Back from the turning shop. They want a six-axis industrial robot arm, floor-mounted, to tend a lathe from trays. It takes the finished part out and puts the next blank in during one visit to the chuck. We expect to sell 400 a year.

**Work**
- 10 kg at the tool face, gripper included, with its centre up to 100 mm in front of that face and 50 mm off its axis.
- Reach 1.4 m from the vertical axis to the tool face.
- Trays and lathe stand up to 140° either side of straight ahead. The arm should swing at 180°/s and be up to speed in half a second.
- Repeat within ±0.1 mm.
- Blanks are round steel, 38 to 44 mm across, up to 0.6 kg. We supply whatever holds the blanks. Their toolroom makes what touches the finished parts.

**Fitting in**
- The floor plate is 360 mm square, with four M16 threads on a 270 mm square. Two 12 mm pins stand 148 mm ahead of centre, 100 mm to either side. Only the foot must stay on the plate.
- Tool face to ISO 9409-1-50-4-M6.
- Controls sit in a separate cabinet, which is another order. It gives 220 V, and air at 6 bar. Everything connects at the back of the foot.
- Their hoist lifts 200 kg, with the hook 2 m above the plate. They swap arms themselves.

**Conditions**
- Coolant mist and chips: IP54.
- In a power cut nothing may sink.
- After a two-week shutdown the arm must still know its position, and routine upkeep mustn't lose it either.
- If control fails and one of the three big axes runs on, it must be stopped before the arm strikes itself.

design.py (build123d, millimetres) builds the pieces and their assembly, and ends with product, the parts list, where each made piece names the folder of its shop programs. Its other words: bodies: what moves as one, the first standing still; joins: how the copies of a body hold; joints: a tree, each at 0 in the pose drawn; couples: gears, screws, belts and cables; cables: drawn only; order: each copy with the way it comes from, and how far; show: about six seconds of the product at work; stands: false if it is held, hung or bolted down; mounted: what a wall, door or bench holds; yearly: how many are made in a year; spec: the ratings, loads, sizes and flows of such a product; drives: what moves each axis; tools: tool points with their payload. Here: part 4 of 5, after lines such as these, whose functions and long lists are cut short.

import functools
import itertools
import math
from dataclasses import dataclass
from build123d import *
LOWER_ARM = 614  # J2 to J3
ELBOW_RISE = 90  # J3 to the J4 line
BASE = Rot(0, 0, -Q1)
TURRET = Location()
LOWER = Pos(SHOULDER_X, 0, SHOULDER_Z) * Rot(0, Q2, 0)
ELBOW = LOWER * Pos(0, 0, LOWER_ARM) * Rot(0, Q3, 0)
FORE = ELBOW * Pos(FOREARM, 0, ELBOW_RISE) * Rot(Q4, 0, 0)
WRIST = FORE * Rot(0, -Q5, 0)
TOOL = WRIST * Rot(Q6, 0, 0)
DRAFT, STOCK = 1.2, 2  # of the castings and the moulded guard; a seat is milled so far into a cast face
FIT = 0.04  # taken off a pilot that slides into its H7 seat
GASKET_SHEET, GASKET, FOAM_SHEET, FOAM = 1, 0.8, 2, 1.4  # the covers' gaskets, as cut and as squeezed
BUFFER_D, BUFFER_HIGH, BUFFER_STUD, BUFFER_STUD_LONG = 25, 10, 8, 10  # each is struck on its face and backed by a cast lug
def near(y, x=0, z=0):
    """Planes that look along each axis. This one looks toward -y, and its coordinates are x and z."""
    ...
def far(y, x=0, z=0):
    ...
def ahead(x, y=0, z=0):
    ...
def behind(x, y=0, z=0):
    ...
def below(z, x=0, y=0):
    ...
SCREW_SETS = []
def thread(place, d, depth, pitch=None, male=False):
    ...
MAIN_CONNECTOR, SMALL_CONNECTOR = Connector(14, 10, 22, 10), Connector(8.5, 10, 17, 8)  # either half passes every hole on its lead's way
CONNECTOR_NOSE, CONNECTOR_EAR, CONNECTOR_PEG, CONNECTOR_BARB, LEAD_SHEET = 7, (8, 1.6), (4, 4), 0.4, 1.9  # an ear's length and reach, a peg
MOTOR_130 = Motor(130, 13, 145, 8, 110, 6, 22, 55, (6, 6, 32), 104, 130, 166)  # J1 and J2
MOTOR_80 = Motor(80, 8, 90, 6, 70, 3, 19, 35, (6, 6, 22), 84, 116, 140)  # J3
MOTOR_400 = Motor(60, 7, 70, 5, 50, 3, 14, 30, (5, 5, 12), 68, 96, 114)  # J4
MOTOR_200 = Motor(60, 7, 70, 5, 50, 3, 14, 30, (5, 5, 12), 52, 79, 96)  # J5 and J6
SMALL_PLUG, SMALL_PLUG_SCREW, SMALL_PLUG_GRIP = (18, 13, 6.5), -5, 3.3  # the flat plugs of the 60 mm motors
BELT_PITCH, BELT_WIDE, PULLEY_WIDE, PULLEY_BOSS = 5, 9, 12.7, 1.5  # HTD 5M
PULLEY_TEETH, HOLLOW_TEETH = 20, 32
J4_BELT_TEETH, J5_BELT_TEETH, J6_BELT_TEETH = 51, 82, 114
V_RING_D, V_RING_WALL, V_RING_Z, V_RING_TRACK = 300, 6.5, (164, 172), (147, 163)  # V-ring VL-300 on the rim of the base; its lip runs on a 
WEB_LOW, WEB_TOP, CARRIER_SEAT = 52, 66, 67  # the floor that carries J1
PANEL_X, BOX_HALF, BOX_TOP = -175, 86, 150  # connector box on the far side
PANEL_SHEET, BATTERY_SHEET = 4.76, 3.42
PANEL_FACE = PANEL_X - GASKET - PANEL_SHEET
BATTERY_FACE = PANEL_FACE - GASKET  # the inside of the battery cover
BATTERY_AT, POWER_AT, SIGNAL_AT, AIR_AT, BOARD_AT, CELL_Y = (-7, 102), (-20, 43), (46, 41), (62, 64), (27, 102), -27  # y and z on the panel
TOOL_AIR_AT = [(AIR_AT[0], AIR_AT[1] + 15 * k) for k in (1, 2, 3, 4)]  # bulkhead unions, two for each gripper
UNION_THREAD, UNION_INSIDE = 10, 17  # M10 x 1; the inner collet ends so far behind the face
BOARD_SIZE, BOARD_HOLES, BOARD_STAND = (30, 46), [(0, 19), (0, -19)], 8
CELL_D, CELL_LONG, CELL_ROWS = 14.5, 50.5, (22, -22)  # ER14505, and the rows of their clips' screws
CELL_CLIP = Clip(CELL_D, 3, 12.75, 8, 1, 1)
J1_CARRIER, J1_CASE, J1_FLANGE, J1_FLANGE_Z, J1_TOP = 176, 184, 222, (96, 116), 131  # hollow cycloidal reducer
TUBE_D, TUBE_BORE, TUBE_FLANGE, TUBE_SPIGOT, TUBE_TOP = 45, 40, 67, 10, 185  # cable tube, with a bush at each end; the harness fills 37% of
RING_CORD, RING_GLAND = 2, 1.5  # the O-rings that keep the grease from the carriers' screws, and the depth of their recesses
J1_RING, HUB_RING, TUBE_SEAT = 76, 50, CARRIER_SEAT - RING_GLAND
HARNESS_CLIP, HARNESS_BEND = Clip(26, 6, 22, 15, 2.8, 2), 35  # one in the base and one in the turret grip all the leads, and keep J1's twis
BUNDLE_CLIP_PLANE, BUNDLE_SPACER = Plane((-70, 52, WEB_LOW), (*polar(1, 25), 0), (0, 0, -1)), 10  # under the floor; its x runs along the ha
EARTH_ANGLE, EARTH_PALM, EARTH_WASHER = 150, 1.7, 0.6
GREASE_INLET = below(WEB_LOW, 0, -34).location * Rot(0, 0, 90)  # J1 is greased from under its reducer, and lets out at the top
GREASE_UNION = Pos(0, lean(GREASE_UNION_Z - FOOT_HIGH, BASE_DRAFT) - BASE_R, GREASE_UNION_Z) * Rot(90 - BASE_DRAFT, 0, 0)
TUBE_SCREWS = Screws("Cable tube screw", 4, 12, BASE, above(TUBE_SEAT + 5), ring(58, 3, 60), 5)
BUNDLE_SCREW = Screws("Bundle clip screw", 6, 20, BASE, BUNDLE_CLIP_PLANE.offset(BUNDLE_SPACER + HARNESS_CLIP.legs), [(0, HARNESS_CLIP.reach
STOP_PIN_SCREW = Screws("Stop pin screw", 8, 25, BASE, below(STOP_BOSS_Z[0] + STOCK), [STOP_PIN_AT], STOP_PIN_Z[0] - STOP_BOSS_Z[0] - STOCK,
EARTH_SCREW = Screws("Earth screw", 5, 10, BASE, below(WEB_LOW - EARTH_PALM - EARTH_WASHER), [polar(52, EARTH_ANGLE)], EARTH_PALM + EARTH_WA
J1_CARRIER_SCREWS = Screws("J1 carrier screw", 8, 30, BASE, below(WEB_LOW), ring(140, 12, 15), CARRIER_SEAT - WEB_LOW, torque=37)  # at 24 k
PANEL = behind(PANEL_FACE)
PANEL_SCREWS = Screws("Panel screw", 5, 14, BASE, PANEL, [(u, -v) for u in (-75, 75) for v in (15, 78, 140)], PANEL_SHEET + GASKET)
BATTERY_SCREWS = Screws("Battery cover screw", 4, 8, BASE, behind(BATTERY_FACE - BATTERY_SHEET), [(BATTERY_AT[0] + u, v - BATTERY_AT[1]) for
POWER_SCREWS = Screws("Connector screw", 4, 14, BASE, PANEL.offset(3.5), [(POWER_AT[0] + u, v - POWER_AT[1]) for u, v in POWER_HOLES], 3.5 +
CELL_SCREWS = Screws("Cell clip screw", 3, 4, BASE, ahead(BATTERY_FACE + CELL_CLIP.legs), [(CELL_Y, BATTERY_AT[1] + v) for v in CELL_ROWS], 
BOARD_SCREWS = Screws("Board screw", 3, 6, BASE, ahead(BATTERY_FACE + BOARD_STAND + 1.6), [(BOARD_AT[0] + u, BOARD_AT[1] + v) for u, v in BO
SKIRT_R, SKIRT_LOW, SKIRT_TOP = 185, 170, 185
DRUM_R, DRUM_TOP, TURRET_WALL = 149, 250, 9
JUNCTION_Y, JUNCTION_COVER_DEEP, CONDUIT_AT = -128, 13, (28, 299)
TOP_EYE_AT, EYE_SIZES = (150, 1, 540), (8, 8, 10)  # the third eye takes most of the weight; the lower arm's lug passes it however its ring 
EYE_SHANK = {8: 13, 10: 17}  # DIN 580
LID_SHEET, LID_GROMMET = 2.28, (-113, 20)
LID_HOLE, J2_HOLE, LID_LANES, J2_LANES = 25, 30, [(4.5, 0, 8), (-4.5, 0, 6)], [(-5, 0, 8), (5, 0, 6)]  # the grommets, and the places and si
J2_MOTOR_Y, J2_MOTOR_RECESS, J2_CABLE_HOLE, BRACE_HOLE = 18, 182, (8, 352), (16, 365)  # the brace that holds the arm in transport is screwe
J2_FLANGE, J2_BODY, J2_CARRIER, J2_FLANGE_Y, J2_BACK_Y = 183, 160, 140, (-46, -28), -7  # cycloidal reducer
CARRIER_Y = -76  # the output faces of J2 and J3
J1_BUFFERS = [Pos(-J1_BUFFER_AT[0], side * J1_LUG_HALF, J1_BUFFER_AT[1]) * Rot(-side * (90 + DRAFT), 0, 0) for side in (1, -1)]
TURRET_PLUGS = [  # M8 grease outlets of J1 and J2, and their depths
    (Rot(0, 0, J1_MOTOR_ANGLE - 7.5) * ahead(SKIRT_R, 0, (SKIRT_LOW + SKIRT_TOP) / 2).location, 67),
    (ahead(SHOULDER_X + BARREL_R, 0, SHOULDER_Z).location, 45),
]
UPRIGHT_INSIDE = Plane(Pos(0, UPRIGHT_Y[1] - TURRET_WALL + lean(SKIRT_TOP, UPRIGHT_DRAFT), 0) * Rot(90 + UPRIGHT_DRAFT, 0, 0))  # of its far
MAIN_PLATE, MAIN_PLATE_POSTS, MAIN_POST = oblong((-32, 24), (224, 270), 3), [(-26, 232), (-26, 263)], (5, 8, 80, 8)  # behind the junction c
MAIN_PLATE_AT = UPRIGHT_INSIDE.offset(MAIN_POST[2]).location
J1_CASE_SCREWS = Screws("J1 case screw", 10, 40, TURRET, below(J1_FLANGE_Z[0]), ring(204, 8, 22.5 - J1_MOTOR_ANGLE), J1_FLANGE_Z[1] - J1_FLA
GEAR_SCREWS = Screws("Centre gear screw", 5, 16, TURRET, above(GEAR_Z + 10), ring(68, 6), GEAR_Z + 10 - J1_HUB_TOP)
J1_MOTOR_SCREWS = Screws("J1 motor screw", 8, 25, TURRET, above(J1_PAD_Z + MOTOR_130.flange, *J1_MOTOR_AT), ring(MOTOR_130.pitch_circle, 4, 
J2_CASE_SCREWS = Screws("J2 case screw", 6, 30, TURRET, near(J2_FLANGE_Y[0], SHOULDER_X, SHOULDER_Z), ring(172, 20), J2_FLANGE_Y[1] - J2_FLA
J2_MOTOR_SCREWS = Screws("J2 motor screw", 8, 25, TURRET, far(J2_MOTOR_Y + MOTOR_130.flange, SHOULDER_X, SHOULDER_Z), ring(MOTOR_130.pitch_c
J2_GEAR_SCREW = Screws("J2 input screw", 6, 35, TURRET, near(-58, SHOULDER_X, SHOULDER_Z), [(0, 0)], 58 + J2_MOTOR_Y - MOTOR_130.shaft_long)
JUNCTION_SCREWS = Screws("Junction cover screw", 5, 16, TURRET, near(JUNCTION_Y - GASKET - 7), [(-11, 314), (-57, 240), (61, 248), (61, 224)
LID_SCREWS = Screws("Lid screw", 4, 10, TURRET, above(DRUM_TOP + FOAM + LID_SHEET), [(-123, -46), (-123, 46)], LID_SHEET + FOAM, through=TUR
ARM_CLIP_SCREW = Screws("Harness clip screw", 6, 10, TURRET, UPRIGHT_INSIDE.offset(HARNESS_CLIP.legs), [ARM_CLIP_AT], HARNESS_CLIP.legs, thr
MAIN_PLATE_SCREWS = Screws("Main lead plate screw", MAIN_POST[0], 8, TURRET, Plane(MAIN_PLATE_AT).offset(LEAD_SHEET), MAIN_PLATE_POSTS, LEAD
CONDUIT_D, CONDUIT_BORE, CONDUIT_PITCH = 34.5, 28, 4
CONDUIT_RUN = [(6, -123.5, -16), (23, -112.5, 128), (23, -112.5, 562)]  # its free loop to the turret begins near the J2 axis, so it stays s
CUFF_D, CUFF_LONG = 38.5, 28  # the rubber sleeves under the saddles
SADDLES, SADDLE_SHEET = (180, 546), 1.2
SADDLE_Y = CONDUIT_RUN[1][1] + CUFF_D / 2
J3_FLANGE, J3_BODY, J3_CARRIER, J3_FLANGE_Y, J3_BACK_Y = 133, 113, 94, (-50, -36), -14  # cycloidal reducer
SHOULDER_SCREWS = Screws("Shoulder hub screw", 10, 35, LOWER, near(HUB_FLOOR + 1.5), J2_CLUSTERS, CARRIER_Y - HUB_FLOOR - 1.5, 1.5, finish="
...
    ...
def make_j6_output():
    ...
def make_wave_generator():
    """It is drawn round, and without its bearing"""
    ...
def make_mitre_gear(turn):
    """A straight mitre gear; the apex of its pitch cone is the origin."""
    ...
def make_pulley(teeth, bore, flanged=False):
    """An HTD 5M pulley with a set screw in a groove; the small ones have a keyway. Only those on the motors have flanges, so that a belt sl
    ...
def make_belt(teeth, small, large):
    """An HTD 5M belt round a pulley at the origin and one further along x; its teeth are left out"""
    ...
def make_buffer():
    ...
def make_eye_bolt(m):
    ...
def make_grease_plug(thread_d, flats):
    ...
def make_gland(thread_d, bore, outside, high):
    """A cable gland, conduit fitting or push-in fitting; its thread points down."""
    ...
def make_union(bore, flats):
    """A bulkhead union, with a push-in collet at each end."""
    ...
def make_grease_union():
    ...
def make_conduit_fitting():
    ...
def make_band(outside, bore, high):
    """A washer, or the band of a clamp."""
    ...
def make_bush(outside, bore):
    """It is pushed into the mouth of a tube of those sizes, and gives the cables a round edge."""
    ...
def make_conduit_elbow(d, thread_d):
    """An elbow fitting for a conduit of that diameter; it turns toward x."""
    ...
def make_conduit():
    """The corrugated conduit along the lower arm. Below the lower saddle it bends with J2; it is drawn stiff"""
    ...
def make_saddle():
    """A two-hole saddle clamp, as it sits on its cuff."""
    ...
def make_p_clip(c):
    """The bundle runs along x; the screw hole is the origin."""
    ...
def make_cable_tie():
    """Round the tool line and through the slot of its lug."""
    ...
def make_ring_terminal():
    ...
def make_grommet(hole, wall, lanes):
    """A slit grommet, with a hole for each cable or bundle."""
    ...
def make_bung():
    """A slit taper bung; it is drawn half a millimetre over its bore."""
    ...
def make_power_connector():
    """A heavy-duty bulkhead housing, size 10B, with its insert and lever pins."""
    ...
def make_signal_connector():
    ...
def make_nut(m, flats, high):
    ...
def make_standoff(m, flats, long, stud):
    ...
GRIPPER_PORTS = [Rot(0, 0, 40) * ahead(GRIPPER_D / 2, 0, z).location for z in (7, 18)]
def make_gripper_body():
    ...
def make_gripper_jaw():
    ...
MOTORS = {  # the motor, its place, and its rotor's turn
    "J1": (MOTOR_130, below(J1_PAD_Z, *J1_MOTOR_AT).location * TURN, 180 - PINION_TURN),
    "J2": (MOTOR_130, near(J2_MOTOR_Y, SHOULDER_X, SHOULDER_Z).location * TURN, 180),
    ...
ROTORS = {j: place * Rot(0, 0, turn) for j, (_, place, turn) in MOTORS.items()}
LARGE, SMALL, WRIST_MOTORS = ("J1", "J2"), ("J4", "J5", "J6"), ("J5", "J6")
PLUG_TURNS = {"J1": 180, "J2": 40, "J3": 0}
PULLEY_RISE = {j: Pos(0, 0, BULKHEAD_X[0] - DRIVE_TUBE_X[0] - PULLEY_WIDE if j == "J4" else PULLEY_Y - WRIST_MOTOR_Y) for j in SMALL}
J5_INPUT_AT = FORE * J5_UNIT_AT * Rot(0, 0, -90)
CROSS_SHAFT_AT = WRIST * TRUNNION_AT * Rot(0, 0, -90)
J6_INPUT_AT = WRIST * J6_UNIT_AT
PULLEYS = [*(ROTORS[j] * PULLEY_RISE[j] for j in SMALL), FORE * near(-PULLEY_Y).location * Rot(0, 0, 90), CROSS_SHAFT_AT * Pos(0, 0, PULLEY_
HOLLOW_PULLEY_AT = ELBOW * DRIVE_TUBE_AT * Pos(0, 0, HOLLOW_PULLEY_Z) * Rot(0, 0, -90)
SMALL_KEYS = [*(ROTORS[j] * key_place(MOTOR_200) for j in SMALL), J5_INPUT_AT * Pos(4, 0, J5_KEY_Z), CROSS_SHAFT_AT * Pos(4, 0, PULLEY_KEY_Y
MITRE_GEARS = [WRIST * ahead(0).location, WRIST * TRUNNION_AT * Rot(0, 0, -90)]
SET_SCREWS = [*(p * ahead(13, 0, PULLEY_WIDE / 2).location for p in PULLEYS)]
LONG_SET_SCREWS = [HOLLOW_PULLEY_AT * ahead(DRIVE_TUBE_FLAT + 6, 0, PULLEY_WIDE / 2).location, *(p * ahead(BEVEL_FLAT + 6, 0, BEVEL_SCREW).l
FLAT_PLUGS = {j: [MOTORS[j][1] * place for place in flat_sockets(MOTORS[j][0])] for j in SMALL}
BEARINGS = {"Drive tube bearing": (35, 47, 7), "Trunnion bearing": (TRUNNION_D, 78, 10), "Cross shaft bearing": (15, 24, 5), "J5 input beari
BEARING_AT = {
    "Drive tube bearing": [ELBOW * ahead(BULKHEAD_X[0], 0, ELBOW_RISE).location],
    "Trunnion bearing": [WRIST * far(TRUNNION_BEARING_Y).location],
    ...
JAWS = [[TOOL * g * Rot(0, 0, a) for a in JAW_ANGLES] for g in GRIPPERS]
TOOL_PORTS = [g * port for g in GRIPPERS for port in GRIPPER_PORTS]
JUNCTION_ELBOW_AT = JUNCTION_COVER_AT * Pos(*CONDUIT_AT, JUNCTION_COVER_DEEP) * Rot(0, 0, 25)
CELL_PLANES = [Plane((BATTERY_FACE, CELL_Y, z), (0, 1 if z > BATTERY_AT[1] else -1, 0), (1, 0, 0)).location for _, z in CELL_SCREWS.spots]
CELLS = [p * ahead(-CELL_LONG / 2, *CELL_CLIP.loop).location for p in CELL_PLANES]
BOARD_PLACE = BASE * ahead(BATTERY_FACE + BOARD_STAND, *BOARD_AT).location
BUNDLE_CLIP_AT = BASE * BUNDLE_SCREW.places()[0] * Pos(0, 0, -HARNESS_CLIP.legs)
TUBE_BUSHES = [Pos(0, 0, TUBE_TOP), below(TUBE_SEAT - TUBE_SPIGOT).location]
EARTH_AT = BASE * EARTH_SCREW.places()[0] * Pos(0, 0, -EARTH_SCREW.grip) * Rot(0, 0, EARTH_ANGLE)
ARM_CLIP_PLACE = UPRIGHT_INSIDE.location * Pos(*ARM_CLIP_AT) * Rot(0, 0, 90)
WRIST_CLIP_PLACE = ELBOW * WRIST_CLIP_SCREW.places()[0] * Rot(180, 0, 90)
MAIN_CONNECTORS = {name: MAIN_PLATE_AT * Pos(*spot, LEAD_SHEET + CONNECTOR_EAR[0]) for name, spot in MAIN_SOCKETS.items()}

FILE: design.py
SMALL_CONNECTORS = {name: ELBOW * ahead(x + CONNECTOR_PEG[0], y, LEDGE_Z[1] + LEAD_SHEET + SMALL_CONNECTOR.high / 2).location for name, (x, y) in HATCH_SOCKETS.items()}
LINE_CLIP_PLACE = TOOL * LINE_CLIP_SCREW.places()[0] * Pos(0, 0, -LINE_CLIP.legs) * Rot(0, 0, LINE_CLIP_TURN)
LID_GROMMET_AT, J2_GROMMET_AT, J2_WALL = LID_AT * Pos(*LID_GROMMET), far(13.7, *J2_CABLE_HOLE).location, 9.8
BUFFERS = [*J1_BUFFERS, *(LOWER * place for place in ARM_BUFFERS)]
BUSHES = [ELBOW * behind(LINER_X[0], 0, ELBOW_RISE).location, ELBOW * ahead(LINER_X[1], 0, ELBOW_RISE).location]
SQUEEZE = Pos(0, 0, (GASKET - GASKET_SHEET) / 2)
GREASE_PLUGS = [*(place for place, _ in TURRET_PLUGS), ELBOW * ELBOW_PLUG[0], WRIST * WRIST_OUTLET]
LUGS = [FORE * FORE_TOP.location * Pos(*spot) for spot in LUG_SCREWS.spots]


def on_panel(at):
    return BASE * PANEL.location * Pos(at[0], -at[1])


def rings(name, make):
    return [place * make(*BEARINGS[name]) for place in BEARING_AT[name]]


def motor_parts(joints, make):
    return [(ROTORS[j] if make is make_motor_rotor else MOTORS[j][1]) * make(MOTORS[j][0]) for j in joints]


def plug_at(joint, which):
    m, place, _ = MOTORS[joint]
    return place * plug_places(m)[which] * Rot(0, 0, PLUG_TURNS[joint])


def plugs(joints, which):
    return [plug_at(j, which) * make_plug(sockets(MOTORS[j][0])[which][1]) for j in joints]


if __name__ == "__main__":
    assembly = Compound(children=[
        BASE * make_base(),  # Base-1
        BASE * TUBE_AT * make_cable_tube(),  # Cable tube-1
        *TUBE_SCREWS.copies(),  # Cable tube screw
        *[p * make_bush(TUBE_D - 1, TUBE_BORE) for p in TUBE_BUSHES],  # Cable tube bush
        Pos(0, 0, V_RING_Z[0]) * make_v_ring(),  # J1 V-ring-1
        BASE * STOP_PIN_PLACE * make_stop_pin(),  # Stop pin-1
        *STOP_PIN_SCREW.copies(),  # Stop pin screw
        Pos(0, 0, TUBE_SEAT - RING_GLAND / 2) * make_o_ring(TUBE_D, RING_CORD),  # Cable tube O-ring-1
        Pos(0, 0, CARRIER_SEAT - RING_GLAND / 2) * make_o_ring(J1_RING - 2 * RING_CORD, RING_CORD),  # J1 carrier O-ring-1
        BUNDLE_CLIP_AT * Pos(0, 0, -BUNDLE_SPACER) * make_sleeve(12, 6.4, BUNDLE_SPACER),  # Bundle spacer-1
        BUNDLE_CLIP_AT * make_p_clip(HARNESS_CLIP),  # Bundle clip-1
        *BUNDLE_SCREW.copies(),  # Bundle clip screw
        EARTH_AT * make_ring_terminal(),  # Earth terminal-1
        EARTH_AT * Pos(0, 0, EARTH_PALM) * make_band(8.4, 5.3, EARTH_WASHER),  # Earth washer-1
        *EARTH_SCREW.copies(),  # Earth screw
        BASE * GREASE_INLET * make_conduit_elbow(6, 8),  # Grease elbow-1
        BASE * GREASE_UNION * make_grease_union(),  # Grease union-1
        BASE * ahead(PANEL_X - GASKET).location * SQUEEZE * make_panel_gasket(),  # Panel gasket-1
        BASE * PANEL_AT * make_connector_panel(),  # Connector panel-1
        *PANEL_SCREWS.copies(),  # Panel screw
        on_panel(POWER_AT) * make_power_connector(),  # Power connector-1
        *POWER_SCREWS.copies(),  # Connector screw
        *[BASE * p * Pos(0, 0, -POWER_SCREWS.grip - 3.2) * make_nut(4, 7, 3.2) for p in POWER_SCREWS.places()],  # Connector nut
        on_panel(SIGNAL_AT) * make_signal_connector(),  # Encoder connector-1
        BASE * ahead(PANEL_FACE + PANEL_SHEET, *SIGNAL_AT).location * make_nut(25, 30, 5),  # Lock nut-1
        *[p * make_union(6, 14) for p in (on_panel(AIR_AT), ELBOW * AIR_OUTLET_AT)],  # Air fitting
        *[on_panel(at) * make_union(3, 12) for at in TOOL_AIR_AT],  # Tool air union
        BASE * ahead(BATTERY_FACE).location * SQUEEZE * make_battery_gasket(),  # Battery gasket-1
        BASE * BATTERY_COVER_AT * make_battery_cover(),  # Battery cover-1
        *BATTERY_SCREWS.copies(),  # Battery cover screw
        *[BASE * p * make_p_clip(CELL_CLIP) for p in CELL_PLANES],  # Cell clip
        *[BASE * p * make_sleeve(CELL_D, 0, CELL_LONG) for p in CELLS],  # Encoder cell
        *CELL_SCREWS.copies(),  # Cell clip screw
        *[BASE * ahead(BATTERY_FACE, *spot).location * make_standoff(3, 5.5, BOARD_STAND, 3) for spot in BOARD_SCREWS.spots],  # Standoff
        BOARD_PLACE * make_battery_board(),  # Battery board-1
        *BOARD_SCREWS.copies(),  # Board screw
        BASE * make_j1_carrier(),  # J1 reducer carrier-1
        *J1_CARRIER_SCREWS.copies(),  # J1 carrier screw
        TURRET * make_j1_case(),  # J1 reducer case-1

        TURRET * make_j1_input(),  # J1 reducer input-1
        *J1_CASE_SCREWS.copies(),  # J1 case screw
        Pos(0, 0, J1_TOP - 1.45) * make_o_ring(J1_CASE - 4.5, 2.5),  # J1 case O-ring-1
        GEAR_AT * make_centre_gear(),  # Centre gear-1
        *GEAR_SCREWS.copies(),  # Centre gear screw
        TURRET * make_turret(),  # Turret-1
        Pos(0, 0, SKIRT_LOW + 0.5) * make_shaft_seal(TUBE_D - FIT, 62, 7),  # Cable tube seal-1
        *[p * make_buffer() for p in BUFFERS],  # Stop buffer
        *motor_parts(LARGE, make_motor_stator),  # Main motor stator
        *motor_parts(LARGE, make_motor_rotor),  # Main motor rotor
        *motor_parts(LARGE, make_motor_brake),  # Main motor brake
        *motor_parts(LARGE, make_motor_encoder),  # Main motor encoder
        *plugs(LARGE, 0),  # Main power plug
        *plugs(LARGE, 1),  # Main encoder plug
        *[ROTORS[j] * key_place(MOTOR_130) * make_key(MOTOR_130.key) for j in LARGE],  # Main motor key
        *[MOTORS[j][1] * Pos(0, 0, 0.75) * make_o_ring(MOTOR_130.pilot, 2) for j in LARGE],  # Main motor O-ring
        PINION_AT * make_pinion(),  # Pinion-1
        PINION_AT * ahead(PINION_KEY_TOP + PINION_SCREW_LONG, 0, PINION_SCREW_Z).location * make_set_screw(5, PINION_SCREW_LONG),  # Pinion set screw-1
        *J1_MOTOR_SCREWS.copies(),  # J1 motor screw
        *J2_MOTOR_SCREWS.copies(),  # J2 motor screw
        J2_AXIS * make_j2_case(),  # J2 reducer case-1
        LOWER * J2_CARRIER_AT * make_j2_carrier(),  # J2 reducer carrier-1
        J2_AXIS * make_input_gear(MOTOR_130, J2_MOTOR_Y, 36),  # J2 reducer input gear-1
        *J2_GEAR_SCREW.copies(),  # J2 input screw
        J2_AXIS * Pos(0, 0, 1.45 - J2_BACK_Y) * make_o_ring(J2_BODY - 4.5, 2.5),  # J2 case O-ring-1
        *J2_CASE_SCREWS.copies(),  # J2 case screw
        ARM_CLIP_PLACE * make_p_clip(HARNESS_CLIP),  # Harness clip-1
        *ARM_CLIP_SCREW.copies(),  # Harness clip screw
        *[UPRIGHT_INSIDE.location * Pos(*spot) * make_standoff(*MAIN_POST) for spot in MAIN_PLATE_POSTS],  # Main lead post
        MAIN_PLATE_AT * make_main_lead_plate(),  # Main lead plate-1
        *MAIN_PLATE_SCREWS.copies(),  # Main lead plate screw
        *[p * make_main_socket() for p in MAIN_CONNECTORS.values()],  # Main lead socket
        *[p * make_lead_plug(MAIN_CONNECTOR) for p in MAIN_CONNECTORS.values()],  # Main lead plug
        near(JUNCTION_Y).location * SQUEEZE * make_junction_gasket(),  # Junction gasket-1
        JUNCTION_COVER_AT * make_junction_cover(),  # Junction cover-1
        *JUNCTION_SCREWS.copies(),  # Junction cover screw
        JUNCTION_ELBOW_AT * make_conduit_elbow(CONDUIT_D, CONDUIT_THREAD),  # Conduit elbow-1
        Pos(0, 0, DRUM_TOP + (FOAM - FOAM_SHEET) / 2) * make_lid_gasket(),  # Lid gasket-1
        LID_AT * make_turret_lid(),  # Turret lid-1
        *LID_SCREWS.copies(),  # Lid screw
        LID_GROMMET_AT * make_grommet(LID_HOLE, LID_SHEET, LID_LANES),  # Lid grommet-1
        J2_GROMMET_AT * make_grommet(J2_HOLE, J2_WALL, J2_LANES),  # J2 grommet-1
        *[p * Pos(0, 0, -0.6) * make_set_screw(8, 8) for p in GREASE_PLUGS],  # Grease plug
        *[p * make_eye_bolt(EYE_SIZES[0]) for p in EYE_PLACES[:2]],  # Eye bolt
        EYE_PLACES[2] * make_eye_bolt(EYE_SIZES[2]),  # Top eye bolt-1
        LOWER * make_lower_arm(),  # Lower arm-1
        *[LOWER * far(CARRIER_Y - RING_GLAND / 2, 0, z).location * make_o_ring(HUB_RING - 2 * RING_CORD, RING_CORD) for z in (0, LOWER_ARM)],  # Hub O-ring
        *SHOULDER_SCREWS.copies(),  # Shoulder hub screw
        *ELBOW_SCREWS.copies(),  # Elbow hub screw
        LOWER * J2_NIPPLE * make_grease_plug(UNION_THREAD, 11),  # J2 grease nipple-1
        *[p * make_grease_plug(6, 8) for p in (LOWER * J3_NIPPLE, WRIST * WRIST_PLUG)],  # Grease nipple
        LOWER * make_conduit(),  # Conduit-1
        *[LOWER * Pos(*CONDUIT_RUN[1][:2], z - CUFF_LONG / 2) * make_sleeve(CUFF_D, CONDUIT_D, CUFF_LONG) for z in SADDLES],  # Conduit cuff
        *[LOWER * near(SADDLE_Y, CONDUIT_RUN[1][0], z).location * make_saddle() for z in SADDLES],  # Saddle clamp
        *SADDLE_SCREWS.copies(),  # Saddle screw
        LOWER * HARNESS_PLATE_AT * make_harness_plate(),  # Harness plate-1
        *PLATE_SCREWS.copies(),  # Harness plate screw
        ELBOW * make_elbow_housing(),  # Elbow housing-1
        ELBOW * J3_AXIS * make_j3_case(),  # J3 reducer case-1
        LOWER * J3_CARRIER_AT * make_j3_carrier(),  # J3 reducer carrier-1
        ELBOW * J3_AXIS * make_input_gear(MOTOR_80, J3_MOTOR_Y, 30),  # J3 reducer input gear-1
        *J3_GEAR_SCREW.copies(),  # J3 input screw
        ELBOW * J3_AXIS * Pos(0, 0, 1.45 - J3_BACK_Y) * make_o_ring(J3_BODY - 4.5, 2.5),  # J3 case O-ring-1
        *J3_CASE_SCREWS.copies(),  # J3 case screw
        *motor_parts(["J3"], make_motor_stator),  # J3 motor stator
        *motor_parts(["J3"], make_motor_rotor),  # J3 motor rotor
        *motor_parts(["J3"], make_motor_brake),  # J3 motor brake
        *motor_parts(["J3"], make_motor_encoder),  # J3 motor encoder
        *plugs(["J3"], 0),  # J3 power plug
        *plugs(["J3"], 1),  # J3 encoder plug
        ROTORS["J3"] * key_place(MOTOR_80) * make_key(MOTOR_80.key),  # J3 motor key-1
        MOTORS["J3"][1] * Pos(0, 0, 0.55) * make_o_ring(MOTOR_80.pilot, 1.5),  # J3 motor O-ring-1
        *J3_MOTOR_SCREWS.copies(),  # J3 motor screw
        *motor_parts(["J4"], make_motor_stator),  # J4 motor stator
        *motor_parts(["J4"], make_motor_rotor),  # J4 motor rotor
        *motor_parts(["J4"], make_motor_brake),  # J4 motor brake
        *motor_parts(["J4"], make_motor_encoder),  # J4 motor encoder
        MOTORS["J4"][1] * make_j4_motor_plate(),  # J4 motor plate-1
        *J4_MOTOR_SCREWS.copies(),  # J4 motor screw
        *J4_PLATE_SCREWS.copies(),  # J4 plate screw
        *[p * make_flat_plug() for j in SMALL for p in FLAT_PLUGS[j]],  # Flat plug
        *[p * Pos(SMALL_PLUG_SCREW, 0, SMALL_PLUG_GRIP) * make_cap_screw(3, 8) for j in SMALL for p in FLAT_PLUGS[j]],  # Flat plug screw
        *[p * make_pulley(PULLEY_TEETH, MOTOR_200.shaft, True) for p in PULLEYS[:3]],  # Pulley
        *[p * make_pulley(PULLEY_TEETH, MOTOR_200.shaft) for p in PULLEYS[3:]],  # Plain pulley
        *[p * make_key(MOTOR_200.key) for p in SMALL_KEYS],  # Pulley key
        *[p * make_set_screw(4, 4) for p in SET_SCREWS],  # Pulley set screw
        HOLLOW_PULLEY_AT * make_pulley(HOLLOW_TEETH, 34),  # Hollow pulley-1
        *[p * make_set_screw(4, 6) for p in LONG_SET_SCREWS],  # Hub set screw
        MOTORS["J4"][1] * PULLEY_RISE["J4"] * make_belt(J4_BELT_TEETH, PULLEY_TEETH, HOLLOW_TEETH),  # J4 belt-1
        ELBOW * DRIVE_TUBE_AT * make_drive_tube(),  # Drive tube-1
        *DRIVE_TUBE_SCREWS.copies(),  # Drive tube screw
        ELBOW * GUARD_AT * make_guard(),  # Drive tube guard-1
        *GUARD_SCREWS.copies(),  # Guard screw
        *rings("Drive tube bearing", make_inner_ring),  # Drive tube bearing inner
        *rings("Drive tube bearing", make_outer_ring),  # Drive tube bearing outer
        ELBOW * J4_AXIS * make_j4_unit_housing(),  # J4 reducer housing-1
        ELBOW * J4_AXIS * make_j4_unit_output(),  # J4 reducer output-1
        ELBOW * J4_AXIS * make_j4_unit_input(),  # J4 reducer input-1
        ELBOW * J4_RING_AT * make_j4_ring(),  # J4 ring-1
        *J4_RING_SCREWS.copies(),  # J4 ring screw
        ELBOW * J4_AXIS * Pos(0, 0, J4_UNIT_OUT + 1) * make_shaft_seal(HUB_SEAL, J4_UNIT_BODY, 8),  # J4 seal-1
        ELBOW * HUB_AT * make_j4_hub(),  # J4 hub-1
        *J4_HUB_SCREWS.copies(),  # J4 hub screw
        ELBOW * ahead(LINER_X[0], 0, ELBOW_RISE).location * make_liner(),  # Cable liner-1
        *[p * make_bush(LINER_D, LINER_D - 2 * LINER_WALL) for p in BUSHES],  # Liner bush
        ELBOW * ahead(BULKHEAD_X[0] - STOCK, *WRIST_LEADS_AT).location * make_grommet(WRIST_LEADS_HOLE, BULKHEAD_X[1] - BULKHEAD_X[0] + STOCK, [(0, 0, WRIST_LEADS_HOLE - 4)]),  # Bulkhead grommet-1
        ELBOW * HATCH_PLATE_AT * make_lead_plate(),  # Lead plate-1
        *HATCH_PLATE_SCREW.copies(),  # Lead plate screw
        WRIST_CLIP_PLACE * make_p_clip(WRIST_CLIP),  # Wrist clip-1
        *WRIST_CLIP_SCREW.copies(),  # Wrist clip screw
        *[p * make_small_socket() for p in SMALL_CONNECTORS.values()],  # Lead socket
        *[p * make_lead_plug(SMALL_CONNECTOR) for p in SMALL_CONNECTORS.values()],  # Lead plug
        ELBOW * Pos(0, 0, HATCH_Z) * SQUEEZE * make_hatch_gasket(),  # Hatch gasket-1
        ELBOW * HATCH_AT * make_hatch(),  # Elbow hatch-1
        *HATCH_SCREWS.copies(),  # Hatch screw
        ELBOW * ahead(BOX_X[0] - GASKET).location * SQUEEZE * make_elbow_gasket(),  # Elbow gasket-1
        ELBOW * ELBOW_COVER_AT * make_elbow_cover(),  # Elbow cover-1
        *ELBOW_COVER_SCREWS.copies(),  # Elbow cover screw
        ELBOW * ACCESS_AT * make_set_screw(8, 8),  # Access plug-1
        ELBOW * CONDUIT_FITTING_AT * make_conduit_fitting(),  # Conduit fitting-1
        ELBOW * CONDUIT_FITTING_AT * Pos(0, 0, BAND_AT) * make_band(FITTING_D + 1.4, FITTING_D, BAND_WIDE),  # Conduit band-1
        ELBOW * TOOL_GLAND_AT * make_conduit_elbow(TOOL_LINE_D, 16),  # Tool line elbow-1
        ELBOW * J3_GLAND_AT * make_gland(20, 15, 24, 20),  # J3 cable gland-1
        FORE * make_forearm(),  # Forearm-1
        *FORE_SCREWS.copies(),  # Forearm screw
        FORE * ahead(BUNG_X[0]).location * make_bung(),  # Neck bung-1
        *motor_parts(WRIST_MOTORS, make_motor_stator),  # Wrist motor stator
        *motor_parts(WRIST_MOTORS, make_motor_rotor),  # Wrist motor rotor
        *motor_parts(WRIST_MOTORS, make_motor_brake),  # Wrist motor brake
        *motor_parts(WRIST_MOTORS, make_motor_encoder),  # Wrist motor encoder
        *[MOTORS[j][1] * make_wrist_motor_plate() for j in WRIST_MOTORS],  # Wrist motor plate
        *J5_MOTOR_SCREWS.copies(),  # J5 motor screw
        *J6_MOTOR_SCREWS.copies(),  # J6 motor screw
        *J5_PLATE_SCREWS.copies(),  # J5 plate screw
        *J6_PLATE_SCREWS.copies(),  # J6 plate screw
        MOTORS["J5"][1] * PULLEY_RISE["J5"] * make_belt(J5_BELT_TEETH, PULLEY_TEETH, PULLEY_TEETH),  # J5 belt-1
        MOTORS["J6"][1] * PULLEY_RISE["J6"] * make_belt(J6_BELT_TEETH, PULLEY_TEETH, PULLEY_TEETH),  # J6 belt-1
        *[FORE * p * Pos(0, 0, -GASKET) * SQUEEZE * make_belt_gasket() for p in BELT_COVERS],  # Belt gasket
        *[FORE * p * make_belt_cover() for p in BELT_COVERS],  # Belt cover
        *NEAR_COVER_SCREWS.copies(),  # Near cover screw
        *FAR_COVER_SCREWS.copies(),  # Far cover screw
        *[p * make_line_lug() for p in LUGS],  # Line lug
        *[p * make_cable_tie() for p in LUGS],  # Cable tie
        *LUG_SCREWS.copies(),  # Line lug screw
        FORE * J5_UNIT_AT * make_j5_housing(),  # J5 reducer housing-1
        WRIST * J5_UNIT_AT * make_j5_output(),  # J5 reducer output-1
        J5_INPUT_AT * make_wave_generator(),  # J5 reducer input-1
        J5_INPUT_AT * make_j5_shaft(),  # J5 input shaft-1
        *J5_WAVE_SCREWS.copies(),  # J5 shaft screw
        *rings("J5 input bearing", make_inner_ring),  # J5 input bearing inner
        *rings("J5 input bearing", make_outer_ring),  # J5 input bearing outer
        *rings("Pilot bearing", make_inner_ring),  # Pilot bearing inner
        *rings("Pilot bearing", make_outer_ring),  # Pilot bearing outer
        FORE * CAP_AT * make_bearing_cap(),  # J5 bearing cap-1
        *CAP_SCREWS.copies(),  # Bearing cap screw
        *J5_UNIT_SCREWS.copies(),  # J5 unit screw
        WRIST * make_wrist_body(),  # Wrist body-1
        *J5_OUTPUT_SCREWS.copies(),  # J5 output screw
        WRIST * TRUNNION_AT * make_trunnion(),  # Trunnion-1
        *TRUNNION_SCREWS.copies(),  # Trunnion screw
        WRIST * far(WRIST_HALF - FINE_GLAND / 2).location * make_o_ring(TRUNNION_PILOT, FINE_CORD),  # Trunnion O-ring-1
        *rings("Trunnion bearing", make_inner_ring),  # Trunnion bearing inner
        *rings("Trunnion bearing", make_outer_ring),  # Trunnion bearing outer
        CROSS_SHAFT_AT * make_cross_shaft(),  # Cross shaft-1
        *rings("Cross shaft bearing", make_inner_ring),  # Cross shaft bearing inner
        *rings("Cross shaft bearing", make_outer_ring),  # Cross shaft bearing outer
        WRIST * far(CROSS_SEAL_Y).location * make_shaft_seal(15, 24, 5),  # Cross shaft seal-1
        MITRE_GEARS[0] * make_mitre_gear(0),  # Driven mitre gear-1
        MITRE_GEARS[1] * make_mitre_gear(180 / BEVEL_TEETH),  # Driving mitre gear-1
        *[p * Pos(0, 0, BEVEL_BACK) * make_band(18, BEVEL_BORE, BEVEL_SHIM) for p in MITRE_GEARS],  # Gear shim

        *[p * Pos(0, 0, BEVEL_FRONT - BEVEL_WASHER[2]) * make_band(*BEVEL_WASHER) for p in MITRE_GEARS],  # Gear washer
        *MITRE_SCREWS[0].copies(),  # Driven gear screw
        *MITRE_SCREWS[1].copies(),  # Driving gear screw
        CROSS_SHAFT_AT * Pos(0, 0, CIRCLIP_Y) * make_circlip(),  # Cross shaft circlip-1
        WRIST * J6_UNIT_AT * make_j6_housing(),  # J6 reducer housing-1
        TOOL * J6_UNIT_AT * make_j6_output(),  # J6 reducer output-1
        J6_INPUT_AT * make_wave_generator(),  # J6 reducer input-1
        J6_INPUT_AT * make_j6_shaft(),  # J6 input shaft-1
        *J6_WAVE_SCREWS.copies(),  # J6 shaft screw
        J6_INPUT_AT * Pos(0, 0, -FLAT_LONG - FINE_GLAND / 2) * make_o_ring(FLAT_STEP - 2 * FINE_CORD, FINE_CORD),  # J6 case O-ring-1
        *rings("J6 input bearing", make_inner_ring),  # J6 input bearing inner
        *rings("J6 input bearing", make_outer_ring),  # J6 input bearing outer
        *J6_UNIT_SCREWS.copies(),  # J6 unit screw
        TOOL * FLANGE_AT * make_tool_flange(),  # Tool flange-1
        *J6_OUTPUT_SCREWS.copies(),  # J6 output screw
        TOOL * STEM_AT * Pos(*FLANGE_DOWEL_AT, -6) * make_sleeve(FLANGE_DOWEL, 0, 12),  # Flange dowel-1
        TOOL * STEM_AT * make_stem(),  # Tool stem-1
        *STEM_SCREWS.copies(),  # Stem screw
        TOOL * STEM_AT * Pos(*HEAD_DOWEL_AT, STEM_LONG - 5) * make_sleeve(HEAD_DOWEL, 0, 10),  # Head dowel-1
        TOOL * HEAD * make_head(),  # Tool head-1
        *HEAD_SCREW.copies(),  # Head screw
        LINE_CLIP_PLACE * Pos(0, 0, -LINE_SPACER) * make_sleeve(10, 5.3, LINE_SPACER),  # Line spacer-1
        LINE_CLIP_PLACE * make_p_clip(LINE_CLIP),  # Line clip-1
        *LINE_CLIP_SCREW.copies(),  # Line clip screw
        *[TOOL * g * make_gripper_body() for g in GRIPPERS],  # Gripper body
        *[TOOL * p * make_gland(5, 3, 8, 11) for p in TOOL_PORTS],  # Gripper fitting
        *[p * make_gripper_jaw() for jaws in JAWS for p in jaws],  # Gripper jaw
        *GRIPPER_SCREWS[0].copies(),  # Lower gripper screw
        *GRIPPER_SCREWS[1].copies(),  # Front gripper screw
        *[p * Pos(0, 0, JAW_TOP) * make_finger() for p in JAWS[0]],  # Finger
        *FINGER_SCREWS[0].copies(),  # Finger A screw
        *FINGER_SCREWS[1].copies(),  # Finger B screw
        *FINGER_SCREWS[2].copies(),  # Finger C screw
    ])


# ================================================================ product
def made(folder, material, finish):
    return {"folder": folder, "material": material, "finish": finish}


def bought(name, material, finish, grams=None, threads=(), **more):
    return {"bought": name, "material": material, "finish": finish} | ({"grams": grams} if grams else {}) | ({"threads": list(threads)} if threads else {}) | more


def male(d, long, pitch=None, place=Location()):
    return thread(place, d, long, pitch, True)


def motor_pieces(prefix, m, name, grams):
    if m.square > 60:
        outlets = [[male(d, 12, 1, place)] for place, (_, d) in zip(plug_places(m), sockets(m))]
    else:
        outlets = [[thread(place * Pos(SMALL_PLUG_SCREW, 0), 3, 6)] for place in flat_sockets(m)]
    end_hole = [thread(Pos(0, 0, m.shaft_long), m.screw - (2 if m.square > 100 else 1), 16)] if m.square > 60 else ()
    return {
        f"{prefix} motor stator": bought(name, "electrical steel", "black paint", round(0.56 * grams), outlets[0]),
        f"{prefix} motor rotor": bought(name, "steel", "bright steel", round(0.22 * grams), end_hole),
        f"{prefix} motor brake": bought(name, "steel", "black paint", round(0.18 * grams)),
        f"{prefix} motor encoder": bought(name, "aluminium", "black paint", round(0.04 * grams), outlets[1]),
    }


def plug_piece(name, d, grams):
    return bought(name, "aluminium", "black paint", grams, [thread(Location(), d, 9, 1)])


WHITE, IRON, ALLOY, SHEET, PLATE = "#f1efe8 paint", "ductile iron", "aluminium A356", "steel DC01", "mild steel S235"
SERVO = "AC servo motor {} frame, 220 V {}, 3000 rpm rated, {} at most, with 24 V brake and 17-bit absolute encoder"
J1_UNIT, J2_UNIT, J3_UNIT = "cycloidal reducer 50C, hollow, 32.5 to 1, 490 N m", "cycloidal reducer 60N, 121 to 1, 600 N m", "cycloidal reducer 25N, 121 to 1, 245 N m"
J4_UNIT, J5_UNIT, J6_UNIT = "strain wave reducer, hollow unit 25, 50 to 1, 39 N m", "strain wave reducer, flat unit 20, 100 to 1, 28 N m", "strain wave reducer, flat unit 20, 50 to 1, 17 N m"
GRIPPER = "three-jaw gripper, air cylinder 32, 6 bar, 75 N a jaw, with jaw switches"
RUBBER = "rubber NBR"
BEARING_NAMES = {
    "Drive tube bearing": "ball bearing 6807-2RS C3 35 x 47 x 7", "Trunnion bearing": "ball bearing 6812-2RS C3 60 x 78 x 10", "Cross shaft bearing": "ball bearing 6802-2RS C3 15 x 24 x 5",
    "J5 input bearing": "ball bearing 6802-2RS C3 15 x 24 x 5, for J5", "J6 input bearing": "ball bearing 6302 C3, open, 15 x 42 x 13", "Pilot bearing": "ball bearing 686-2RS 6 x 13 x 5",
}

PIECES = {
    "Base": made("base", "cast iron", WHITE),
    "Turret": made("turret", IRON, WHITE),
    "Junction cover": made("junction_cover", ALLOY, WHITE),
    "Lower arm": made("lower_arm", IRON, WHITE),
    "Elbow housing": made("elbow_housing", ALLOY, WHITE) | {"threads": [thread(place, d, 7, pitch) for place, d, pitch in ELBOW_PORTS]},  # it, the forearm and the wrist body are heat treated to T6
    "Forearm": made("forearm", ALLOY, WHITE),
    "Belt cover": made("belt_cover", ALLOY, WHITE),
    "Wrist body": made("wrist_body", ALLOY, WHITE),
    "Elbow cover": made("elbow_cover", "aluminium 6061-T6", WHITE),
    "Cable tube": made("cable_tube", "steel C45", "blackened steel"),
    "Stop pin": made("stop_pin", PLATE, "zinc steel"),
    "Centre gear": made("centre_gear", "case-hardening steel 16MnCr5", "bright steel"),
    "Pinion": made("pinion", "case-hardening steel 16MnCr5", "bright steel"),
    "J4 ring": made("j4_ring", "aluminium 6061-T6", WHITE),
    "J4 hub": made("j4_hub", "steel C45", "blackened steel"),
    "Cable liner": made("cable_liner", "aluminium 6061-T6", "aluminium"),
    "Drive tube": made("drive_tube", "alloy steel 42CrMo4", "bright steel"),
    "Trunnion": made("trunnion", "steel C45", "blackened steel"),
    "Cross shaft": made("cross_shaft", "alloy steel 42CrMo4", "bright steel"),
    "J5 input shaft": made("j5_input_shaft", "alloy steel 42CrMo4", "bright steel"),
    "J6 input shaft": made("j6_input_shaft", "alloy steel 42CrMo4", "bright steel"),
    "J5 bearing cap": made("j5_bearing_cap", "aluminium 6061-T6", "aluminium"),
    "Drive tube guard": made("drive_tube_guard", "PA6", "white plastic"),
    "Tool flange": made("tool_flange", "steel C45", "blackened steel"),
    "Tool stem": made("tool_stem", "stainless steel 303", "stainless steel"),
    "Tool head": made("tool_head", "aluminium 6061-T6", "black paint"),
    "Finger": made("finger", "steel C45", "blackened steel"),
    "Harness plate": made("harness_plate", SHEET, WHITE),
    "Turret lid": made("turret_lid", SHEET, WHITE),
    "Elbow hatch": made("elbow_hatch", SHEET, WHITE),
    "Main lead plate": made("main_lead_plate", SHEET, "zinc steel"),
    "Lead plate": made("lead_plate", SHEET, "zinc steel"),
    "Lid gasket": made("lid_gasket", "foam", "black rubber"),
    **{f"{name} gasket": made(f"{name.lower()}_gasket", RUBBER, "black rubber") for name in ("Panel", "Battery", "Junction", "Elbow", "Hatch", "Belt")},
    "Connector panel": made("connector_panel", PLATE, "zinc steel"),
    "Battery cover": made("battery_cover", PLATE, "zinc steel"),
    "J4 motor plate": made("j4_motor_plate", PLATE, "zinc steel"),
    "Wrist motor plate": made("wrist_motor_plate", PLATE, "zinc steel"),
    "Line lug": made("line_lug", PLATE, WHITE),
    "Battery board": made("battery_board", "FR4", "green"),
    **motor_pieces("Main", MOTOR_130, SERVO.format(130, "1.8 kW 6 N m 8 A", 4500), 8800),
    **motor_pieces("J3", MOTOR_80, SERVO.format(80, "750 W 2.39 N m 4.4 A", 6000), 3100),
    **motor_pieces("J4", MOTOR_400, SERVO.format(60, "400 W 1.27 N m 2.5 A", 6000), 1600),
    **motor_pieces("Wrist", MOTOR_200, SERVO.format(60, "200 W 0.64 N m 1.5 A", 6000), 1200),
    "Main power plug": plug_piece("keyed angled motor plug M28, 7 poles, 25 A", 28, 110),
    "Main encoder plug": plug_piece("keyed angled encoder plug M22, 10 poles", 22, 70),
    "J3 power plug": plug_piece("keyed angled motor plug M17, 7 poles, 14 A", 17, 40),
    "J3 encoder plug": plug_piece("keyed angled encoder plug M15, 10 poles", 15, 30),
    "Flat plug": bought("keyed flat motor plug, 6 poles, 250 V 5 A; coded for power or encoder", "PBT-GF30", "black plastic", 3),
    "Flat plug screw": {"bought": "ISO4762 M3x8"},
    "Main lead socket": bought("keyed latching socket with panel ears, 6 poles at 4.2 pitch, 600 V 13 A; coded for its lead", "PA6", "black plastic", 5),
    "Main lead plug": bought("keyed latching plug, 6 poles at 4.2 pitch, 600 V 13 A; coded for its lead", "PA6", "black plastic", 3),
    "Lead socket": bought("keyed latching socket with a mounting peg, 6 poles at 3 pitch, 600 V 8.5 A; coded for its lead", "PA6", "black plastic", 2),
    "Lead plug": bought("keyed latching plug, 6 poles at 3 pitch, 600 V 8.5 A; coded for its lead", "PA6", "black plastic", 1),
    "Main lead post": bought("hexagon standoff M5 x 80, male and female", "steel", "zinc steel", 33, [male(MAIN_POST[0], MAIN_POST[3]), thread(Pos(0, 0, MAIN_POST[2]), MAIN_POST[0], 2 * MAIN_POST[0])]),
    "J1 reducer case": bought(J1_UNIT, "alloy steel", "grey steel", 4300),
    "J1 reducer carrier": bought(J1_UNIT, "alloy steel", "grey steel", 9400, J1_CARRIER_SCREWS.threads(Location())),
    "J1 reducer input": bought(J1_UNIT, "alloy steel", "bright steel", 900, GEAR_SCREWS.threads(Location())),
    "J2 reducer case": bought(J2_UNIT, "alloy steel", "grey steel", 2500),
    "J2 reducer carrier": bought(J2_UNIT, "alloy steel", "grey steel", 6400, SHOULDER_SCREWS.threads(J2_CARRIER_AT)),
    "J2 reducer input gear": bought(J2_UNIT, "alloy steel", "bright steel", 240),
    "J3 reducer case": bought(J3_UNIT, "alloy steel", "grey steel", 1400),
    "J3 reducer carrier": bought(J3_UNIT, "alloy steel", "grey steel", 2400, ELBOW_SCREWS.threads(J3_CARRIER_AT)),
    "J3 reducer input gear": bought(J3_UNIT, "alloy steel", "bright steel", 200),
    "J4 reducer housing": bought(J4_UNIT, "alloy steel", "grey steel", 1430, GUARD_SCREWS.threads(J4_AXIS)),
    "J4 reducer output": bought(J4_UNIT, "bearing steel", "bright steel", 420, J4_HUB_SCREWS.threads(J4_AXIS)),
    "J4 reducer input": bought(J4_UNIT, "alloy steel", "bright steel", 200, [thread(below(-J4_UNIT_INPUT, u, v).location, 3, 5.9) for u, v in DRIVE_TUBE_SCREWS.spots]),
    "J5 reducer housing": bought(J5_UNIT, "alloy steel", "grey steel", 380, CAP_SCREWS.threads(J5_UNIT_AT)),
    "J5 reducer output": bought(J5_UNIT, "bearing steel", "bright steel", 180, J5_OUTPUT_SCREWS.threads(J5_UNIT_AT)),
    "J5 reducer input": bought(J5_UNIT, "alloy steel", "bright steel", 70, J6_WAVE_SCREWS.threads(J6_UNIT_AT)),
    "J6 reducer housing": bought(J6_UNIT, "alloy steel", WHITE, 300),
    "J6 reducer output": bought(J6_UNIT, "bearing steel", "bright steel", 180, J6_OUTPUT_SCREWS.threads(J6_UNIT_AT)),
    "J6 reducer input": bought(J6_UNIT, "alloy steel", "bright steel", 70, J6_WAVE_SCREWS.threads(J6_UNIT_AT)),
    **{f"{name} {part}": bought(sold, "bearing steel", "bright steel") for name, sold in BEARING_NAMES.items() for part in ("inner", "outer")},
    "Driven mitre gear": bought("mitre gear m1.5, 20 teeth, bore 12, hardened", "alloy steel", "blackened steel", 45, [thread(ahead(12, 0, BEVEL_SCREW).location, 4, 6)]),
    "Driving mitre gear": bought("mitre gear m1.5, 20 teeth, bore 12, hardened, mate", "alloy steel", "blackened steel", 45, [thread(ahead(12, 0, BEVEL_SCREW).location, 4, 6)]),
    "Gear shim": bought("shim ring 12 x 18 x 1, steel, DIN 988", "steel", "bright steel"),
    "Gear washer": bought("thick washer DIN 7349, 5.3 x 15 x 2", "steel", "bright steel"),
    "Cross shaft circlip": bought("shaft circlip DIN 471 15 x 1, groove 14.3 x 1.1", "spring steel", "blackened steel"),
    **{name: bought(f"timing pulley HTD 5M, 20 teeth, 9 mm belt, bore 14, keyway, {kind}", "aluminium", "aluminium", 19, [thread(ahead(13.3, 0, PULLEY_WIDE / 2).location, 4, 3.9)]) for name, kind in (("Pulley", "two flanges"), ("Plain pulley", "no flanges"))},
    "Hollow pulley": bought("timing pulley HTD 5M, 32 teeth, 9 mm belt, bore 34", "aluminium", "aluminium", 30, [thread(ahead(22.8, 0, PULLEY_WIDE / 2).location, 4, 5.8)]),
    **{f"{j} belt": bought(f"timing belt HTD 5M, 9 wide, endless, {BELT_PITCH * teeth} long", "rubber", "black rubber", round(teeth / 6), flexible=True) for j, teeth in (("J4", J4_BELT_TEETH), ("J5", J5_BELT_TEETH), ("J6", J6_BELT_TEETH))},
    "Main motor key": bought("parallel key 6 x 6 x 32", "steel", "bright steel"),
    "J3 motor key": bought("parallel key 6 x 6 x 22", "steel", "bright steel"),
    "Pulley key": bought("parallel key 5 x 5 x 12", "steel", "bright steel"),
    "Pinion set screw": {"bought": "ISO4026 M5x6"},
    "Pulley set screw": {"bought": "ISO4026 M4x4"},
    "Hub set screw": {"bought": "ISO4026 M4x6"},
    "Access plug": {"bought": "ISO4026 M8x8", "finish": WHITE},
    "Grease plug": {"bought": "ISO4026 M8x8", "finish": WHITE},  # set with thread sealant
    "Lock nut": bought("lock nut M25 x 1.5", "brass", "nickel", 12, [thread(Pos(0, 0, 5), 25, 5, 1.5)]),
    "Connector nut": {"bought": "ISO4032 M4"},
    "Flange dowel": {"bought": "ISO2338 6x12"},
    "Head dowel": {"bought": "ISO2338 4x10"},
    **{f"{name} O-ring": bought(f"O-ring {bore:g} x {cord:g}, NBR", RUBBER, "black rubber") for name, bore, cord in (("J1 case", J1_CASE - 4.5, 2.5), ("J2 case", J2_BODY - 4.5, 2.5), ("J3 case", J3_BODY - 4.5, 2.5), ("Main motor", MOTOR_130.pilot, 2), ("J3 motor", MOTOR_80.pilot, 1.5), ("Cable tube", TUBE_D, RING_CORD), ("J1 carrier", J1_RING - 2 * RING_CORD, RING_CORD), ("Hub", HUB_RING - 2 * RING_CORD, RING_CORD), ("Trunnion", TRUNNION_PILOT, FINE_CORD), ("J6 case", FLAT_STEP - 2 * FINE_CORD, FINE_CORD))},
    "Cable tube seal": bought("rotary shaft seal 45 x 62 x 7, type A, nbr", "rubber", "black rubber", 22),
    "J1 V-ring": bought("V-ring VL-300, NBR", RUBBER, "black rubber", 40),
    "J4 seal": bought("rotary shaft seal 70 x 90 x 8, type A, nbr", "rubber", "black rubber", 45),
    "Cross shaft seal": bought("rotary shaft seal 15 x 24 x 5, type A, nbr", "rubber", "black rubber", 3),
    "Stop buffer": bought("polyurethane stop buffer 25 x 10 on a steel plate, with M8 stud", "steel", "black plastic", 20, [male(BUFFER_STUD, BUFFER_STUD_LONG)]),
    "Eye bolt": bought("eye bolt DIN 580 M8", "steel", "zinc steel", 60, [male(8, EYE_SHANK[8])]),
    "Top eye bolt": bought("eye bolt DIN 580 M10", "steel", "zinc steel", 110, [male(10, EYE_SHANK[10])]),
    "Grease nipple": bought("grease nipple M6", "brass", "brass", 3, [male(6, 6)]),
    "J2 grease nipple": bought("grease nipple M10 x 1", "brass", "brass", 7, [male(UNION_THREAD, 6, 1)]),
    "Grease union": bought("bulkhead grease nipple M10 x 1 with push-in end for 6 mm tube", "brass", "brass", 14, [male(UNION_THREAD, UNION_INSIDE - 3, 1)]),
    "Grease elbow": bought("push-in elbow M8 for 6 mm tube", "brass", "brass", 6, [male(8, 6)]),
    "Conduit": bought("corrugated conduit PA6, 34.5 outside", "PA6", "black plastic", 110),
    "Saddle clamp": bought("two-hole saddle clamp 38", "steel", "zinc steel", 15),
    "Conduit cuff": bought("rubber sleeve 38.5 x 34.5, 28 long", "rubber", "black rubber", 7),
    "Conduit band": bought("stepless band clamp 38, 6 wide", "stainless steel", "stainless steel", 4),
    "Conduit elbow": bought("conduit elbow fitting M32 for 34.5", "PA6", "black plastic", 30, [male(CONDUIT_THREAD, 6, 1.5)]),
    "Conduit fitting": bought("conduit fitting M32 for 34.5", "PA6", "black plastic", 15, [male(CONDUIT_THREAD, 6, 1.5)]),
    "Tool line elbow": bought("conduit elbow fitting M16 for 16", "PA6", "black plastic", 8, [male(16, 6, 1.5)]),
    "J3 cable gland": bought("split cable gland M20, two holes", "PA6", "black plastic", 10, [male(20, 6, 1.5)]),
    "Air fitting": bought("push-in bulkhead union M10 x 1 for 6 mm tube, a collet at each end", "brass", "nickel", 16, [male(UNION_THREAD, UNION_INSIDE - 3, 1)]),
    "Tool air union": bought("push-in bulkhead union M10 x 1 for 3 mm tube, a collet at each end", "brass", "nickel", 16, [male(UNION_THREAD, UNION_INSIDE - 3, 1)]),
    "Cable tie": bought("cable tie 4.8 wide", "PA6", "white plastic", 0.5),
    "Bundle clip": bought("rubber-lined steel P-clip 26, band 15 wide, for M6", "steel", "zinc steel", 20),
    "Bundle spacer": bought("spacer 12 x 6.4 x 10", "aluminium", "aluminium", 2),
    "Harness clip": bought("rubber-lined steel P-clip 26, band 15 wide, for M6", "steel", "zinc steel", 20),
    "Wrist clip": bought("rubber-lined steel P-clip 12, band 10 wide, for M4", "steel", "zinc steel", 4),
    "Line clip": bought("rubber-lined steel P-clip 16, band 12 wide, for M5", "steel", "blackened steel", 8),
    "Line spacer": bought("spacer 10 x 5.3 x 16", "aluminium", "black paint", 2),
    "Earth washer": bought("toothed lock washer M5", "steel", "zinc steel", 0.2),
    "Cable tube bush": bought("nylon cable bush for a 40 bore", "PA6", "white plastic", 2),
    "Liner bush": bought("nylon cable bush for a 22.4 bore", "PA6", "white plastic", 1),
    "Neck bung": bought("slit rubber taper bung 46, four 5 holes", "rubber", "black rubber", 26),
    "Bulkhead grommet": bought("slit rubber grommet in a 20 hole, for a 12 wall, bore 16", "rubber", "black rubber", 3),
    "Earth terminal": bought("bare ring terminal 4 mm2, M5", "copper", "nickel", 2),
    "J2 grommet": bought("slit sealing grommet in a 30 hole, for a 10 wall and cables of 8 and 6", "rubber", "black rubber", 11),
    "Cell clip": bought("P-clip 14", "PA6", "white plastic", 1),
    "Lid grommet": bought("slit sealing grommet in a 25 hole, for cables of 8 and 6", "rubber", "black rubber", 4),
    "Encoder cell": bought("lithium cell ER14505, 3.6 V 2.4 Ah, not rechargeable, with lead and plug", "steel", "blue plastic", 19),
    "Standoff": bought("hexagon standoff M3 x 8, male and female", "brass", "brass", 2, [male(3, 3), thread(Pos(0, 0, BOARD_STAND), 3, 6)]),
    "Power connector": bought("heavy-duty bulkhead connector 10B, 42 poles and earth, 250 V 10 A", "aluminium", "grey paint", 230),
    "Encoder connector": bought("keyed round panel socket M25, 37 poles", "brass", "nickel", 45, [male(25, 12, 1.5)]),
    "Gripper body": bought(GRIPPER, "aluminium", "aluminium", 190, [thread(port, 5, 7) for port in GRIPPER_PORTS]),
    "Gripper fitting": bought("push-in air fitting M5 for 3 mm tube", "brass", "nickel", 3, [male(5, 6)]),
    "Gripper jaw": bought(GRIPPER, "steel", "bright steel", 15, [thread(Pos(u, v, JAW_TOP), 3, 6) for u, v in FINGER_SCREWS[0].spots]),
    **{s.name: {"bought": s.sold_as(), "finish": WHITE if "white" in s.finish else s.finish} for s in SCREW_SETS},
}


def copies(name, *numbers):
    return [f"{name}-{k}" for k in numbers]


def each(names, number=1):
    return [f"{name}-{number}" for name in names.split(", ")]


def screwed(*sets):
    return [name for screws in sets for name in screws.names()]


def motor_case(prefix, number=1):
    return [f"{prefix} motor {part}-{number}" for part in ("stator", "brake", "encoder")]


def pulley_set(number):
    return [f"Pulley-{number}" if number < 4 else f"Plain pulley-{number - 3}", *each("Pulley key, Pulley set screw", number)]


def flat_plugs(*numbers):
    return copies("Flat plug", *numbers) + copies("Flat plug screw", *numbers)


JAW_BODIES = [f"{gripper} jaw {letter}" for gripper in ("lower", "front") for letter in "ABC"]
BODIES = {
    "base": ["Base-1"],

    "turret": [
        *each("Turret, J1 reducer case, J1 case O-ring, Cable tube seal, J2 reducer case, J2 case O-ring, Junction cover, Junction gasket, Conduit elbow, Harness clip, Turret lid, Lid gasket, Lid grommet, J2 grommet"),
        *copies("Grease plug", 1, 2), *copies("Stop buffer", 1, 2), *copies("Eye bolt", 1, 2), "Top eye bolt-1",
        "Main lead plate-1", *copies("Main lead post", 1, 2), *copies("Main lead socket", 1, 2, 3, 4), *copies("Main lead plug", 1, 2, 3, 4),
        *(name for k in (1, 2) for name in [*motor_case("Main", k), *each("Main power plug, Main encoder plug, Main motor O-ring", k)]),
        *screwed(J1_CASE_SCREWS, J1_MOTOR_SCREWS, J2_MOTOR_SCREWS, J2_CASE_SCREWS, JUNCTION_SCREWS, LID_SCREWS, ARM_CLIP_SCREW, MAIN_PLATE_SCREWS),
    ],
    "lower arm": [
        *each("Lower arm, J2 reducer carrier, J3 reducer carrier, Conduit, Harness plate, J2 grease nipple, Grease nipple"), *copies("Stop buffer", 3, 4, 5, 6),
        *(name for k in (1, 2) for name in each("Saddle clamp, Conduit cuff, Hub O-ring", k)),
        *screwed(SHOULDER_SCREWS, ELBOW_SCREWS, SADDLE_SCREWS, PLATE_SCREWS),
    ],
    "elbow": [
        *each("Elbow housing, J3 reducer case, J3 case O-ring, J3 power plug, J3 encoder plug, J3 motor O-ring, J4 motor plate, J4 belt, Drive tube bearing outer, Drive tube guard, J4 reducer housing, J4 ring, J4 seal"),
        *each("Elbow cover, Elbow gasket, Elbow hatch, Hatch gasket, Bulkhead grommet, Access plug, Conduit fitting, Conduit band, Tool line elbow, J3 cable gland"), "Air fitting-2", "Grease plug-3", *motor_case("J3"), *motor_case("J4"), *flat_plugs(1, 2),
        *each("Lead plate, Wrist clip"), *copies("Lead socket", *range(1, 7)), *copies("Lead plug", *range(1, 7)),
        *screwed(J3_CASE_SCREWS, J3_MOTOR_SCREWS, J4_MOTOR_SCREWS, J4_PLATE_SCREWS, J4_RING_SCREWS, ELBOW_COVER_SCREWS, HATCH_SCREWS, GUARD_SCREWS, HATCH_PLATE_SCREW, WRIST_CLIP_SCREW),
    ],
    "forearm": [
        *each("Forearm, J4 reducer output, J4 hub, Cable liner, Neck bung, J5 belt, J6 belt, J5 reducer housing, J5 bearing cap, J5 input bearing outer, Trunnion bearing outer"), *copies("Line lug", 1, 2, 3), *copies("Cable tie", 1, 2, 3),
        *(name for k in (1, 2) for name in [*motor_case("Wrist", k), *each("Wrist motor plate, Belt cover, Belt gasket, Liner bush", k)]), *flat_plugs(3, 4, 5, 6),
        *screwed(J4_HUB_SCREWS, FORE_SCREWS, J5_MOTOR_SCREWS, J6_MOTOR_SCREWS, J5_PLATE_SCREWS, J6_PLATE_SCREWS, NEAR_COVER_SCREWS, FAR_COVER_SCREWS, LUG_SCREWS, J5_UNIT_SCREWS, CAP_SCREWS),
    ],
    "wrist": [
        *each("Wrist body, J5 reducer output, Pilot bearing outer, Trunnion, Trunnion O-ring, Trunnion bearing inner, Cross shaft seal, J6 reducer housing, J6 case O-ring, J6 input bearing outer"),
        *copies("Cross shaft bearing outer", 1, 2), "Grease nipple-2", "Grease plug-4",
        *screwed(J5_OUTPUT_SCREWS, TRUNNION_SCREWS, J6_UNIT_SCREWS),
    ],
    "flange": [
        *each("Tool flange, J6 reducer output, Flange dowel, Tool stem, Head dowel, Tool head, Line spacer, Line clip"), "Pilot bearing outer-2", *copies("Gripper body", 1, 2), *copies("Gripper fitting", 1, 2, 3, 4),
        *screwed(J6_OUTPUT_SCREWS, STEM_SCREWS, HEAD_SCREW, LINE_CLIP_SCREW, *GRIPPER_SCREWS),
    ],
    "J1 input": [*each("J1 reducer input, Centre gear"), *screwed(GEAR_SCREWS)],
    "J1 rotor": each("Main motor rotor, Main motor key, Pinion, Pinion set screw"),
    "J2 rotor": [*each("Main motor rotor, Main motor key", 2), *each("J2 reducer input gear, J2 input screw")],
    "J3 rotor": each("J3 motor rotor, J3 motor key, J3 reducer input gear, J3 input screw"),
    "J4 input": [*each("J4 reducer input, Drive tube, Drive tube bearing inner, Hollow pulley, Hub set screw"), *screwed(DRIVE_TUBE_SCREWS)],
    "J4 rotor": ["J4 motor rotor-1", *pulley_set(1)],
    "J5 input": [*each("J5 reducer input, J5 input shaft, J5 input bearing inner, Pilot bearing inner"), *screwed(J5_WAVE_SCREWS), *pulley_set(4)],
    "J5 rotor": ["Wrist motor rotor-1", *pulley_set(2)],
    "J6 input": [*each("J6 reducer input, J6 input shaft, J6 input bearing inner, Driven mitre gear, Gear shim, Gear washer"), *each("Hub set screw, Pilot bearing inner", 2), *screwed(J6_WAVE_SCREWS, MITRE_SCREWS[0])],
    "cross shaft": [*each("Cross shaft, Driving mitre gear, Cross shaft circlip, Driving gear screw"), *each("Gear shim, Gear washer", 2), "Hub set screw-3", *copies("Cross shaft bearing inner", 1, 2), *pulley_set(5)],
    "J6 rotor": ["Wrist motor rotor-2", *pulley_set(3)],
    **{body: [f"Gripper jaw-{k + 1}", *([f"Finger-{k + 1}", *FINGER_SCREWS[k].names()] if k < 3 else [])] for k, body in enumerate(JAW_BODIES)},
}
